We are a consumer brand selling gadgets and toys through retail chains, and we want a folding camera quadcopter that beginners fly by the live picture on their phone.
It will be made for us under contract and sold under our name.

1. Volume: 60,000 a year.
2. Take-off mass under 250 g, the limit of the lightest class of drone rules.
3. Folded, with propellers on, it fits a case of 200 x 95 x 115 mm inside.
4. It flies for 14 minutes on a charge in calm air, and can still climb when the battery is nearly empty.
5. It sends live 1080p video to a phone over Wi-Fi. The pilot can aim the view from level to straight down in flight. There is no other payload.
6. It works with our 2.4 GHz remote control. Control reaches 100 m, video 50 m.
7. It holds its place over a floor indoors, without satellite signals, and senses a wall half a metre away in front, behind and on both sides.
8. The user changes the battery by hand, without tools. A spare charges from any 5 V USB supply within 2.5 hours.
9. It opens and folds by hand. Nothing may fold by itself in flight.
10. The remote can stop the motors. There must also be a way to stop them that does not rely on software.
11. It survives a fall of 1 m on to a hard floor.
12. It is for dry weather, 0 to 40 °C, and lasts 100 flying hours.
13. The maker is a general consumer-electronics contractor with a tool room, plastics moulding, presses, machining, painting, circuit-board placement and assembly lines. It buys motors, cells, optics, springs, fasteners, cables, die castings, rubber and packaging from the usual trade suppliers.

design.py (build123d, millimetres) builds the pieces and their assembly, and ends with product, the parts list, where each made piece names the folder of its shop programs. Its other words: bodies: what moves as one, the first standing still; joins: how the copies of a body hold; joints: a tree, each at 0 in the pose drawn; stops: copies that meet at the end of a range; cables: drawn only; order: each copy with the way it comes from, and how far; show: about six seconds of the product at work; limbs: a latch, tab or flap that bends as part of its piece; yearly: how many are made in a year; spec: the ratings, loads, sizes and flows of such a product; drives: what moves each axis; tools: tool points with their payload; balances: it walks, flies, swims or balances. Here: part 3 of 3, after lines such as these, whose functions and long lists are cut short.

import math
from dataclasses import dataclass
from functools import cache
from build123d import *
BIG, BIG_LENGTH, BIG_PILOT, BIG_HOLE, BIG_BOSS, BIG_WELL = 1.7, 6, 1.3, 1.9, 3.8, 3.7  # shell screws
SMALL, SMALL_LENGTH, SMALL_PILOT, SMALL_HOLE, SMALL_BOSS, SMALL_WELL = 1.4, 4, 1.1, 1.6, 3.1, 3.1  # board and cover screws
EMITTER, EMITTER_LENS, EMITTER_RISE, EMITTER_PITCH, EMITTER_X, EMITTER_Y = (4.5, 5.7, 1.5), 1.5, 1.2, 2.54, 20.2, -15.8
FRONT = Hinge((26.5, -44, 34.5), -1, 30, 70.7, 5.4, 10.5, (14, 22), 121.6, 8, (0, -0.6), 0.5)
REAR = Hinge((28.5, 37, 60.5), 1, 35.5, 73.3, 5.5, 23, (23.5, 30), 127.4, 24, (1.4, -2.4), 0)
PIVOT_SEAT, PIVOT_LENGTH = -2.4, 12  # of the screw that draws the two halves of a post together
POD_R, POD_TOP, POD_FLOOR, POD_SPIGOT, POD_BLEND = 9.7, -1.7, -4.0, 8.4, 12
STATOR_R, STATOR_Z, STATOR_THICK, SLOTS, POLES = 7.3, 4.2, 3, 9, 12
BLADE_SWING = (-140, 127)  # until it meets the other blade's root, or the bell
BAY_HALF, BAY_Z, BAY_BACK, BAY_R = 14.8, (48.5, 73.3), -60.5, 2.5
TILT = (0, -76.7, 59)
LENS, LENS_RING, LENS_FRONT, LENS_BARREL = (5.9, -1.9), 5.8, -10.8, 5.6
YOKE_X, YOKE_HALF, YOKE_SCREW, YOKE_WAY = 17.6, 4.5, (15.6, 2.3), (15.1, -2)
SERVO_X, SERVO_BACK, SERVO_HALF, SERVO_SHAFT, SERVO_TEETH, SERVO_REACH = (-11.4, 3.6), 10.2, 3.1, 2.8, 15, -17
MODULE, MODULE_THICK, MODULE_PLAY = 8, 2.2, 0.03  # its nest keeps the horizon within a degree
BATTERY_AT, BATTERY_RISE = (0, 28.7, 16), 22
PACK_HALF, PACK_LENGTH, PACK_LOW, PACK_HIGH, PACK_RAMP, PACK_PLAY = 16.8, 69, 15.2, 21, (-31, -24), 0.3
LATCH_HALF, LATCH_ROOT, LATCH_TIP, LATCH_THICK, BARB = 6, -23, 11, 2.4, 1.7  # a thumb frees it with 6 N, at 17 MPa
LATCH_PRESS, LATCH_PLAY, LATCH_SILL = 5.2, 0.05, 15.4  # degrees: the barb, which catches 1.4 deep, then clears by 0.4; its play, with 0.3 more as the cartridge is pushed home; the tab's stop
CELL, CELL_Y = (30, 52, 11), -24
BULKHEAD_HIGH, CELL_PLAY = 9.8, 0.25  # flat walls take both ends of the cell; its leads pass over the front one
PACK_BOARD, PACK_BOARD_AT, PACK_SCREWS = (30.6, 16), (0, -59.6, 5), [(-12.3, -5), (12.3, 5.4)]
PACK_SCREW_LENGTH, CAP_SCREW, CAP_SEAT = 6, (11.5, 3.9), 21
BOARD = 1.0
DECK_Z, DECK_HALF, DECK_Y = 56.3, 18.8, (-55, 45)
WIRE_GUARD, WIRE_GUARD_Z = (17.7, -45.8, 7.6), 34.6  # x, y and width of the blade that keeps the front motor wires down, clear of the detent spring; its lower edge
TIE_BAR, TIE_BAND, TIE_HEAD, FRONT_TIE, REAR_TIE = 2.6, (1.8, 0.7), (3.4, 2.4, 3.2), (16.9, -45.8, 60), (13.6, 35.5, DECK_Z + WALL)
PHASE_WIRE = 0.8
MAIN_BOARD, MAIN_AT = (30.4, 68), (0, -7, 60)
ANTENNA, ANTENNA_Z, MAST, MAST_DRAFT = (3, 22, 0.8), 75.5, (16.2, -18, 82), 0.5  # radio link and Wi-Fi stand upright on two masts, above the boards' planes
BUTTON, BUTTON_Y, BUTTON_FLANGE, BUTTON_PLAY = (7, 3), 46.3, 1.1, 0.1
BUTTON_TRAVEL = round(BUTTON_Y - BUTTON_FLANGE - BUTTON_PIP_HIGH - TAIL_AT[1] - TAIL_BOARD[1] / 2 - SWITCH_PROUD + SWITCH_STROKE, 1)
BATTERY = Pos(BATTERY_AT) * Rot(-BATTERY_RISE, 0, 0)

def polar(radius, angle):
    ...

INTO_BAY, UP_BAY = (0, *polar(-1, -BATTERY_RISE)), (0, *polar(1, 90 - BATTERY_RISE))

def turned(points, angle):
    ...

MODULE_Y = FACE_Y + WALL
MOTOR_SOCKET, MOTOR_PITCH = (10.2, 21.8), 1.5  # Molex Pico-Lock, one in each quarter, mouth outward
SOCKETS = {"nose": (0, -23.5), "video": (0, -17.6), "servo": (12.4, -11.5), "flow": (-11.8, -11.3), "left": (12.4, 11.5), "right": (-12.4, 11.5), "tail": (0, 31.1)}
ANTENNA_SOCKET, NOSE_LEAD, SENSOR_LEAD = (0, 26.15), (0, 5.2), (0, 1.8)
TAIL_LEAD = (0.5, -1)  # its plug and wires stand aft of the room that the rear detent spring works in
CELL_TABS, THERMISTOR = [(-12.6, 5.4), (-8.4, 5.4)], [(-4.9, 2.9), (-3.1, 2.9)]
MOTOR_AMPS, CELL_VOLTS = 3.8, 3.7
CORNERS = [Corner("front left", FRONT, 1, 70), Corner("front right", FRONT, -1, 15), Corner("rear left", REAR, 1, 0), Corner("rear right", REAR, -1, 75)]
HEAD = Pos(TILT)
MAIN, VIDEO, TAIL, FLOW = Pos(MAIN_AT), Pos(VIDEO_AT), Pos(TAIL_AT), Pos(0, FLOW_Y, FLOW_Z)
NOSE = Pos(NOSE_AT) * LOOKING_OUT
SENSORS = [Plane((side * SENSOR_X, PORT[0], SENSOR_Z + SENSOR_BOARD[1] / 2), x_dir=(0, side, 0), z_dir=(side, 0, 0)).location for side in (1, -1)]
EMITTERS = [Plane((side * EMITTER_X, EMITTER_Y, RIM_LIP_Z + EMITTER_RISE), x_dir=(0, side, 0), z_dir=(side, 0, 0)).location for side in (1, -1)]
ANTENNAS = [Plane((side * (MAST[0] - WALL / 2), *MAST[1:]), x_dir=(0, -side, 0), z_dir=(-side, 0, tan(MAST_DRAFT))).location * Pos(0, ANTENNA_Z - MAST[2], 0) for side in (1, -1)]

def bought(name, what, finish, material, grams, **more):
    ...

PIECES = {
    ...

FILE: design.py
    **bought("Flank emitter", "infrared LED 940 nm, side-looking, 1.3 V 0.065 W, sleeved, on its harness", "black plastic", "PC", 0.1),
    **bought("Cable tie", "nylon cable tie 60 x 1.8", "white plastic", "PA6", 0.05),
    **bought("Cell", "rechargeable lithium pouch cell 113052 3.7 V 1800 mAh 15C with 100k thermistor", "aluminium", "aluminium", 36),
    **bought("Battery socket", "blade connector socket, 6 way, 2.5 pitch, 8 A a contact", "black plastic", "PA6", 1.3),
    **bought("Battery plug", "blade connector plug with ears, right angle, 6 way, 2.5 pitch, 8 A a contact", "black plastic", "PA6", 1.5),
    **{name: {"bought": f"TAPPING {BIG}x{BIG_LENGTH}"} for name in ("Hull screw", "Chassis screw", "Belly screw")},
    **{name: {"bought": f"TAPPING {SMALL}x{SMALL_LENGTH}"} for name in ("Board screw", "Flow screw", "Nose screw", "Yoke screw", "Camera screw", "Cover screw")},
    "Battery screw": {"bought": f"TAPPING {SMALL}x{PACK_SCREW_LENGTH}"},
    "Pivot screw": {"bought": f"TAPPING {BIG}x{PIVOT_LENGTH}"},
    "Motor screw": {"bought": "ISO7045 M1.6x3"},  # with a dry locking patch; the blade screws go in with threadlocker
}
UP, DOWN, AFT, FORE = [0, 0, 1], [0, 0, -1], [0, 1, 0], [0, -1, 0]
OUT_OF_BAY = [-v for v in INTO_BAY]


def copies(name, *numbers):
    return [f"{name}-{n}" for n in numbers]


def spot(place, *point):
    return [round(v, 3) for v in (place * Pos(*point)).position] if point else [round(v, 3) for v in place.position]


def heading(place, *way):
    return [round(a - b, 3) for a, b in zip(spot(place, *way), spot(place))]


def put(names, way=None, travel=30):
    return {"put": [names] if isinstance(names, str) else names, **({"from": way, "travel": travel} if way else {})}


HEAD_PARTS = ["Camera front-1", "Camera rear-1", "Tilt servo-1", "Camera module-1", "Camera lens-1", "Side lens-1", "Camera window-1", *copies("Camera screw", 1, 2)]
PACK_PARTS = ["Battery tray-1", "Battery lid-1", "Cell-1", "Cell pad-1", "Battery board-1", "Battery socket-1", *copies("Battery screw", 1, 2, 3, 4)]
bodies = {"frame": ["Hull-1"], "camera": HEAD_PARTS, "battery": PACK_PARTS, "button": ["Power button-1"]}
joints = [{"name": "camera tilt", "type": "hinge", "on": "frame", "moves": "camera", "at": list(TILT), "axis": [1, 0, 0], "range": [0, 90]},
          {"name": "battery", "type": "slide", "on": "frame", "moves": "battery", "at": list(BATTERY_AT), "axis": OUT_OF_BAY, "range": [0, PACK_LENGTH + 3], "comes_out": True, "lifted": True,
           "after": {"latch": LATCH_PRESS}, "holds_by": ["latch", "Hull-1"]},
          # the switch's dome returns the button: it is met after 0.1 and clicks at 0.3, and its pegs take the thumb's force; the flange is then 0.4 clear of the board's edge
          {"name": "button", "type": "slide", "on": "frame", "moves": "button", "at": [0, BUTTON_Y, REAR.pivot[2]], "axis": FORE, "range": [0, BUTTON_TRAVEL], "holds_by": "hand"}]
stops = [{"joint": "button", "at": BUTTON_TRAVEL, "between": ["Power button-1", "Tail board-1"]}, {"joint": "button", "at": 0, "between": ["Power button-1", "Hull-1"]}]
# tilt servo: 4 mm coreless motor through 200:1; the head's weight and its leads ask 0.001 N m
drives = [{"joint": "camera tilt", "by": ["Tilt servo-1", "Tilt servo shaft-1"], "rated": 0.005, "peak": 0.01, "speed": 60}]
arm_groups, blade_steps = [], []

for n, c in enumerate(CORNERS, 1):
    end, cover = ("Front", "leg") if c.hinge is FRONT else ("Rear", "cover")
    arm, cover = f"{c.name.capitalize()} arm-1", f"{c.name.capitalize()} {cover}-1"
    fixed = [f"Motor base-{n}", f"Motor stator-{n}", f"Motor winding-{n}", *copies("Motor bearing", 2 * n - 1, 2 * n)]
    turning = [f"Motor bell-{n}", f"Motor magnets-{n}", f"Motor shaft-{n}"]
    motor_screws, arm_screws, pivots = copies("Motor screw", 3 * n - 2, 3 * n - 1, 3 * n), copies("Cover screw", 2 * n - 1, 2 * n), copies("Blade screw", 2 * n - 1, 2 * n)
    first = 1 + 2 * [k for k in CORNERS if k.hand == c.hand].index(c)
    blades = copies("Blade CCW" if c.hand > 0 else "Blade CW", first, first + 1)
    bodies |= {f"{c.name} arm": [arm, cover, *fixed, *motor_screws, *arm_screws], f"{c.name} rotor": turning + pivots}
    joints += [{"name": f"{c.name} fold", "type": "hinge", "on": "frame", "moves": f"{c.name} arm", "at": list(c.pivot), "axis": [0, 0, -c.hand], "range": [0, c.hinge.fold],
                "after": {f"{c.name} rotor": -c.hand * c.rotor_angle}, "holds_by": [f"{end} detent spring-1", arm]},
               {"name": f"{c.name} rotor", "type": "hinge", "on": f"{c.name} arm", "moves": f"{c.name} rotor", "at": spot(c.motor, 0, 0, STATOR_Z), "axis": [0, 0, c.hand]}]
    for k, (blade, at) in enumerate(zip(blades, c.blades), 1):
        bodies[f"{c.name} blade {k}"] = [blade]
        joints.append({"name": f"{c.name} blade {k}", "type": "hinge", "on": f"{c.name} rotor", "moves": f"{c.name} blade {k}", "at": spot(at, 0, 0, 1), "axis": [0, 0, c.hand],
                       "range": list(BLADE_SWING), "holds_by": "load"})
    folded = [turning[0], "Hull-1"] if c.hinge is FRONT else [arm, "Canopy-1"]
    stops += [{"joint": f"{c.name} fold", "at": at, "between": pair} for at, pair in ((0, [arm, "Canopy-1"]), (c.hinge.fold, folded))]
    drives.append({"joint": f"{c.name} rotor", "by": [f"Motor stator-{n}", f"Motor magnets-{n}"], "rated": 0.006, "peak": 0.008, "speed": 65000})
    arm_groups.append({"group": c.name, "steps": [put(arm), put(fixed + turning, UP), put(motor_screws, DOWN), put(cover, DOWN), put(arm_screws, DOWN)]})
    blade_steps += [put(blades, UP, 10), put(pivots, UP, 10)]

# The front motors' plugs come up through the deck's windows as the chassis goes down; all four are plugged in before their wires are tied
order = [
    *arm_groups,
    {"group": "servo", "steps": [put("Camera rear-1"), put(["Tilt servo-1", "Tilt servo shaft-1"], FORE)]},
    {"group": "head", "steps": [put("Camera front-1"), put(["Camera module-1", "Camera lens-1"], AFT), put(["Side lens-1", "Camera window-1"], FORE), put("@servo", AFT),
                                put(copies("Camera screw", 1, 2), AFT), put("Left yoke-1", [1, 0, 0]), put("Right yoke-1", [-1, 0, 0])]},
    {"group": "nose", "steps": [put("Nose mask-1"), put(["Left eye lens-1", "Right eye lens-1", "Brow lens-1"], AFT), put(["Left eye trim-1", "Right eye trim-1"], FORE),
                                put("Nose board-1", AFT), put(copies("Nose screw", 1, 2), AFT), put("@head", FORE), put(copies("Yoke screw", 1, 2), AFT)]},
    {"group": "belly", "steps": [put("Belly cover-1"), put("Flow module-1", UP), put(copies("Flow screw", 1, 2), UP)]},
    {"group": "flight board", "steps": [put("Main board-1"), put("Battery plug-1", DOWN)]},
    {"group": "protection", "steps": [put("Battery board-1"), put("Battery socket-1", list(UP_BAY))]},
    {"group": "lid", "steps": [put("Battery lid-1"), put("Cell pad-1", [-v for v in UP_BAY])]},
    {"group": "cartridge", "steps": [put("Battery tray-1"), *(put(name, list(UP_BAY)) for name in ("@protection", "Cell-1", "@lid")),
                                     put(copies("Battery screw", 1, 2), [-v for v in UP_BAY]), put(copies("Battery screw", 3, 4), list(UP_BAY))]},
    put("Hull-1"), put("@belly", DOWN), put(copies("Belly screw", 1, 2), DOWN),
    put(copies("Flank emitter", 1, 2), UP, 40),
    put("@front left", UP), put("@front right", UP), put("Front detent spring-1", UP),
    put("Chassis-1", UP, 40), put(copies("Chassis screw", 1, 2, 3, 4), UP),
    put("@flight board", list(UP_BAY), 40), put(copies("Board screw", 1, 2, 3, 4), UP),
    *({"put": [f"Antenna-{n}"], "path": [[-5 * side, 0, 0], [0, 0, 30]]} for n, side in ((1, 1), (2, -1))),
    put(["Tail board-1", *copies("Sensor board", 1, 2)], UP), put(copies("Board screw", 5, 6), UP), put("Power button-1", UP),
    put("@rear left", UP), put("@rear right", UP), {**put(copies("Cable tie", 1, 2, 3, 4)), "in_place": "tied"}, put("Rear detent spring-1", UP),
    put("Video module-1", UP), put(copies("Board screw", 7, 8), UP),
    # the nose's leads are plugged in now, while it lies in front of the hull; their slack lets it be drawn forward again
    put("Canopy-1", UP, 60), put(copies("Pivot screw", 1, 2, 3, 4), DOWN),
    put("@nose", FORE, 40), put(copies("Hull screw", 1, 2), DOWN),
    *blade_steps, put("@cartridge", OUT_OF_BAY, PACK_LENGTH + 6),
]


def phase_wire(c, k):
    """26 AWG in PTFE: through the pod's floor, along the arm, round the sleeve, down and away from the detent spring,
    through a loop with 12 mm of slack (the fold takes 8.6) and a tie, to its plug on the main board."""
    h, body, arm = c.hinge, f"{c.name} arm", c.arm
    on_arm = lambda x, y, z, *way: [body, spot(arm, x, c.hand * y, z), heading(arm, way[0], c.hand * way[1], way[2])]
    on_frame = lambda x, y, z, *way: ["frame", [round(v, 3) for v in (c.side * x, y, z)], [c.side * way[0], *way[1:]]]
    step, root = 0.85 * (k - 1), math.degrees(math.atan2(h.offset, h.kink))
    row, level = h.offset + step, -5.05 - step
    around = lambda angle: on_arm(*polar(3.88, angle), level, *polar(1, angle + 90), 0)
    way = [on_arm(h.length - 5.6, row, POD_FLOOR + STATOR_Z - 1, 0, 0, -1), on_arm(h.length - 5.6, row, POD_FLOOR - 0.6, 0, 0, -1), on_arm(h.length - 8.6, row + 0.4, -7.6, -1, 0.3, 0),
           on_arm(h.length - 15, row + 2.2, -7.2, -1, 0, 0.1), on_arm(h.ramp[1] + 4, h.offset + 1.6, level + 1.3, -1, 0, 0),
           on_arm(h.kink - 0.3, h.offset + 1, level + 1.3, *polar(1, 180 + root / 2), 0), on_arm(*turned([(5.6, 1.55)], root)[0], level + 0.6, *polar(1, root + 180), -0.2),
           around(root + 45), around(125 - h.sweep)]
    if h is FRONT:
        x, y, tie = FRONT_TIE
        way += [on_frame(WIRE_GUARD[0], y - step, WIRE_GUARD_Z - 0.9, -1, 0.1, 0), on_frame(5.4 - 0.6 * step, -41.6 - 0.6 * step, 41.5, 0, 0, 1), on_frame(11.5 - 0.3 * step, -44.4 - step, 48.4, 1, -0.3, 0.7),
                *[on_frame(x - PHASE_WIRE / 2 - 0.02, y - step, level, 0, 0, 1) for level in (DECK_Z - 1, tie + 2)]]
    else:
        x, y, deck = REAR_TIE
        way += [on_frame(22, 39.3, 60.8 - step, -1, 0.2, -0.2), on_frame(19, 42.8, 61 - step, 0, 1, 0),
                on_frame(15.7, 46.2, 60.8 - step, -1, 0, -0.1), on_frame(12.3 + 0.1 * step, 42.8, 60.2 - step, 0, -1, -0.2),
                *[on_frame(x + step, y + along, deck + PHASE_WIRE / 2 + 0.02, 0, -1, 0) for along in (1.2, -1.2)],
                on_frame(x - 0.2 + step, 28, 62.6, 0, -1, 1)]
    socket, arch = MAIN_AT[1] + h.aft * (MOTOR_SOCKET[1] + (k - 1) * MOTOR_PITCH), 4.2 - step
    way += [on_frame(16.8, socket + h.aft * arch, 65.4 + arch, 0.2, -h.aft, 0), on_frame(17.8, socket, 65.4, 0, 0, -1),
            *[on_frame(MOTOR_SOCKET[0] + out, socket, MAIN_AT[2] + BOARD + z, -1, 0, -0.2) for out, z in ((4.4, 0.9), (2.4, 0.5))]]
    return {"d": PHASE_WIRE, "finish": ("red", "black", "white")[k] + " plastic", "through": way}


def into(name, high):
    """Straight down into a socket of the main board."""
    return [["frame", spot(MAIN, *SOCKETS[name], BOARD + z), DOWN] for z in (high, 0)]


def lead(d, colour, *way):
    return {"d": d, "finish": f"{colour} plastic", "through": [p if isinstance(p[0], str) else ["frame", list(p[0]), list(p[1])] for p in way]}


def ribbon(d, colours, rows, *way):
    """Wires side by side along one way; rows: from one contact to the next, at its start and at its end."""
    points, steps = lead(d, "", *way)["through"], [Vector(rows[0])]
    ways = [Vector(p[2]).normalized() for p in points]
    for before, now in zip(ways, ways[1:-1]):
        step = steps[-1] - (before + now) * (steps[-1].dot(now) / (1 + before.dot(now)))
        steps.append(step.normalized() * d)
    steps.append(Vector(rows[1]) * math.copysign(1, steps[-1].dot(Vector(rows[1]))))
    return [lead(d, colour, *[[body, spot(Pos(Vector(at) + step * (k - (len(colours) - 1) / 2))), heads] for (body, at, heads), step in zip(points, steps)]) for k, colour in enumerate(colours)]


def through_yoke(shift):
    """Along the tilt axis, where the leads twist, through the left trunnion, then aft in the yoke's channel and through the mask."""
    z = TILT[2] + YOKE_WAY[1] + shift
    return [(spot(HEAD, 11.8, -0.6, shift - 0.6), (1, 0, 0)), (spot(HEAD, YOKE_WAY[0], 2.9, shift - 0.9), (0, 1, -0.15)),
            ((YOKE_WAY[0], TILT[1] + 9, z), AFT), ((YOKE_WAY[0], BAY_BACK + 1.2, z), AFT)]


def flank_harness(side, name, board, emitter):
    """One five-way plug: three wires to the receiver's board, and two down the hollow of the flank panel to the emitter."""
    plug = lambda shift, high: [[body, [x, round(y + side * shift, 3), z], way] for body, (x, y, z), way in into(name, high)]
    yield from ribbon(0.6, THREE, (PINS_ALONG, PINS_ALONG), *[(spot(board, *SENSOR_LEAD, -z), (-side, 0, 0)) for z in (0, 6)], ((side * 6, -2, 71), (0, 0.3, 1)), ((side * 9, 2, 75), (side, 0.8, 0)), *plug(1, 7))
    for shift, colour in ((0.35, "red"), (-0.35, "blue")):
        pin = math.copysign(EMITTER_PITCH / 2, shift)
        yield lead(0.5, colour, (spot(emitter, side * pin, EMITTER[1] - EMITTER_RISE, -EMITTER[2] / 2), UP), ((side * 19.7, shift - 24, 55), UP), ((side * 19.7, shift - 24, 60), UP),
                   ((side * 16, shift - 23, 70), (-side, 0.1, 0.5)), ((side * (10.5 + shift), -14, 78), AFT), ((side * 12, -1, 78.5), (0, 1, -0.3)), *plug(-1.5 + 1.4 * shift, 9))


FIVE = ("red", "yellow", "white", "black", "blue")
THREE, FOUR = FIVE[:3], FIVE[:4]
PINS_ACROSS, PINS_ALONG = (1, 0, 0), (0, 1, 0)  # JST SH, 1 mm pitch
FLOW_PINS = (0, 1.25, 0)  # JST GH
# Supply rails and what hangs on them
#   VBAT  3.7 V (3.3 to 4.2) from the cell through a 25 A fuse, the protection switches (they trip from 29 A when hot) and the blade connector,
#         three contacts of 8 A a pole: 7 A in hover, 16 A at most
#         four bridges of CSD25402Q3A and CSD16327Q3 (15 A, 16 milliohm a pair), each with a shunt: 3.8 A a motor at most, which is 3.1 A rms in each of its three wires and plug contacts
#   VESC  3 V, always on, for the four commutation controllers, which hold their bridges off and sleep while no throttle signal comes
#   3V0   0.2 A from the regulator, which the power button starts and the processor holds on
#         processor, inertial sensor, barometer, four shunt amplifiers, 2.4 GHz radio with its antenna on a U.FL socket; flow camera: socket "flow", of another series, so that its plug and the video module's can't be swapped
#   VSW   VBAT through a switch that 3V0 turns on
#         video module, 0.35 A, and its serial line: socket "video"; the camera hangs on it by four leads, supply and signal
#         tilt servo, 0.1 A, and its pulse: socket "servo", lead through the left trunnion
#         eye lights, four infrared emitters (50 mA at 38 kHz) and their four receivers, 0.15 A: sockets "nose", "left", "right" and "tail", which also has the button
#   Stop  the radio's stop command ends the throttle signals. The button, held for two seconds, does so without the firmware: a transistor
#         holds the processor in reset, and 3V0 drops as the button is let go. Pulling the cartridge cuts everything
cables = [
    *[phase_wire(c, k) for c in CORNERS for k in range(3)],
    *ribbon(0.5, ("brown", "red", "orange"), ((0, 0.5, 0), PINS_ALONG), ["camera", spot(HEAD, SERVO_X[1], 0, -1), [1, 0, 0]], *through_yoke(-0.4), ((16, -56.6, 60), (0.1, 0.1, 1)),
            ((17.3, -54, 72), (-0.1, 0.3, 1)), ((12, -42, 85), (-0.1, 1, 0)), ((13, -24, 76), (0, 0.7, -1)), *into("servo", 5.5)),
    *ribbon(0.3, FOUR, ((0.3, 0, 0), (0.5, 0, 0)), ["camera", spot(HEAD, LENS[0], MODULE_Y + MODULE_THICK, LENS[1]), AFT], ["camera", spot(HEAD, 7, -2, -0.6), [0.7, 0.7, 0.2]],
            *through_yoke(0.5), ((11, -57.4, 54), (-0.7, 0, -1)), ((5, -57, 49.5), (-1, 0, 0)), ((0, -58, 56), UP), ((0, -58.2, 68.4), UP), (spot(VIDEO, 0, -9.4, BOARD + 1.4), AFT)),
    *ribbon(0.6, FOUR, (PINS_ACROSS, PINS_ACROSS), (spot(VIDEO, 12.5, 7.2, BOARD + 2.9), UP), ((8, -34, 78), (-0.6, 1, 0)), *into("video", 10)),
    *ribbon(0.6, FOUR, (PINS_ACROSS, FLOW_PINS), (spot(FLOW, 0, -3.3, BOARD + 2.9), UP), ((0, -37.8, 36.8), FORE), ((0, -46, 38), (0, -1, 0.5)), ((0, -51.6, 48), UP), ((0, -51.6, 59), UP),
            ((-3, -42, 66), (-0.3, 1, 0.1)), ((-9, -25, 72), (-0.3, 1, 0)), *into("flow", 7.3)),
    *ribbon(0.6, FIVE, (PINS_ACROSS, PINS_ACROSS), (spot(NOSE, *NOSE_LEAD, 0), AFT), ((0, -52, 92), (0, 0.6, 1)), ((0, -41, 97), AFT), *into("nose", 18)),
    *[wire for flank in zip((1, -1), ("left", "right"), SENSORS, EMITTERS) for wire in flank_harness(*flank)],
    *ribbon(0.6, (*FIVE, "green"), (PINS_ACROSS, PINS_ACROSS), *[(spot(TAIL, *TAIL_LEAD, BOARD + z), UP) for z in (0, 6.3)], ((0, 30.5, 71.2), FORE), *into("tail", 5)),
    lead(0.81, "black", (spot(MAIN, *ANTENNA_SOCKET, BOARD + 0.5), (0, -1, 0.6)), ((0, 8, 66), (0, -1, 0.2)), ((4, -14, 73), (0.6, -1, 0.2)), (spot(ANTENNAS[0], 0, 0, ANTENNA[2]), (1, 0, 0))),
    lead(0.81, "black", (spot(VIDEO, -12, 6, BOARD), UP), ((-9, -33, 76), (0.3, 1, 0)), ((-7, -22, 74.5), (0, 1, 0)), (spot(ANTENNAS[1], 0, 0, ANTENNA[2]), (-1, 0, 0))),
    *[lead(d, colour, ["battery", spot(BATTERY, x, CELL_Y - CELL[1] / 2, BULKHEAD_HIGH + 1.2), heading(BATTERY, 0, -1, 0)], ["battery", spot(BATTERY, x, PACK_BOARD_AT[1] + y, PACK_BOARD_AT[2] + BOARD), heading(BATTERY, 0, 0, -1)])
      for (x, y), d, colour in zip(CELL_TABS + THERMISTOR, (1.4, 1.4, 0.5, 0.5), ("red", "black", "yellow", "yellow"))],
]

ROTORS, FOLDS = [f"{c.name} rotor" for c in CORNERS], {f"{c.name} fold": c.hinge.fold for c in CORNERS}
product = {
    "name": "Folding FPV camera quadcopter",
    "yearly": 60000,
    "pieces": PIECES,
    "bodies": bodies,
    # the cell lies on double-sided tape; the pad and the antennas stick by their own adhesive film
    "joins": [["Left eye lens-1", "Nose mask-1", "glue"], ["Right eye lens-1", "Nose mask-1", "glue"], ["Left eye trim-1", "Nose mask-1", "glue"], ["Right eye trim-1", "Nose mask-1", "glue"],
              ["Brow lens-1", "Nose mask-1", "glue"], ["Camera module-1", "Camera front-1", "glue"], ["Side lens-1", "Camera front-1", "glue"], ["Camera window-1", "Camera front-1", "glue"],
              ["Battery plug-1", "Main board-1", "solder"], ["Battery socket-1", "Battery board-1", "solder"],
              ["Cell-1", "Battery tray-1", "glue"], ["Cell pad-1", "Battery lid-1", "glue"], ["Antenna-1", "Chassis-1", "glue"], ["Antenna-2", "Chassis-1", "glue"],
              ["Flank emitter-1", "Hull-1", "glue"], ["Flank emitter-2", "Hull-1", "glue"], ["Nose mask-1", "Canopy-1", "snap"],
              ["Tilt servo shaft-1", "Right yoke-1", "press"], *[[tie, "Chassis-1", "tie"] for tie in copies("Cable tie", 1, 2, 3, 4)]],
    "joints": joints,
    "stops": stops,
    "limbs": [{"name": "latch", "of": "Battery lid-1", "box": [[-LATCH_HALF - 0.5, LATCH_ROOT + 1, PACK_HIGH - LATCH_THICK - 0.5], [LATCH_HALF + 0.5, LATCH_TIP + 1, PACK_HIGH + 2]],
               "at": spot(BATTERY, 0, LATCH_ROOT + 1, PACK_HIGH - LATCH_THICK / 2), "axis": [-1, 0, 0], "range": [0, LATCH_PRESS]}],
    "drives": drives,
    "tools": [{"on": "Camera front-1", "at": spot(HEAD, LENS[0], LENS_FRONT, LENS[1]), "payload_kg": 0}],
    "balances": True,
    "cables": cables,
    "order": order,
    "show": [{"move": {**{r: 1080 for r in ROTORS}, "camera tilt": 90}, "seconds": 2, "steady": True},
             {"move": {**{r: 2160 - c.hand * c.rotor_angle for r, c in zip(ROTORS, CORNERS)}, "camera tilt": 0}, "seconds": 2, "steady": True},
             {"move": FOLDS, "seconds": 1.2},
             {"move": {fold: 0 for fold in FOLDS}, "seconds": 1.2}],
    "spec": {"grams": 190, "volts": CELL_VOLTS, "watts": 28, "run_hours": 0.23},
}
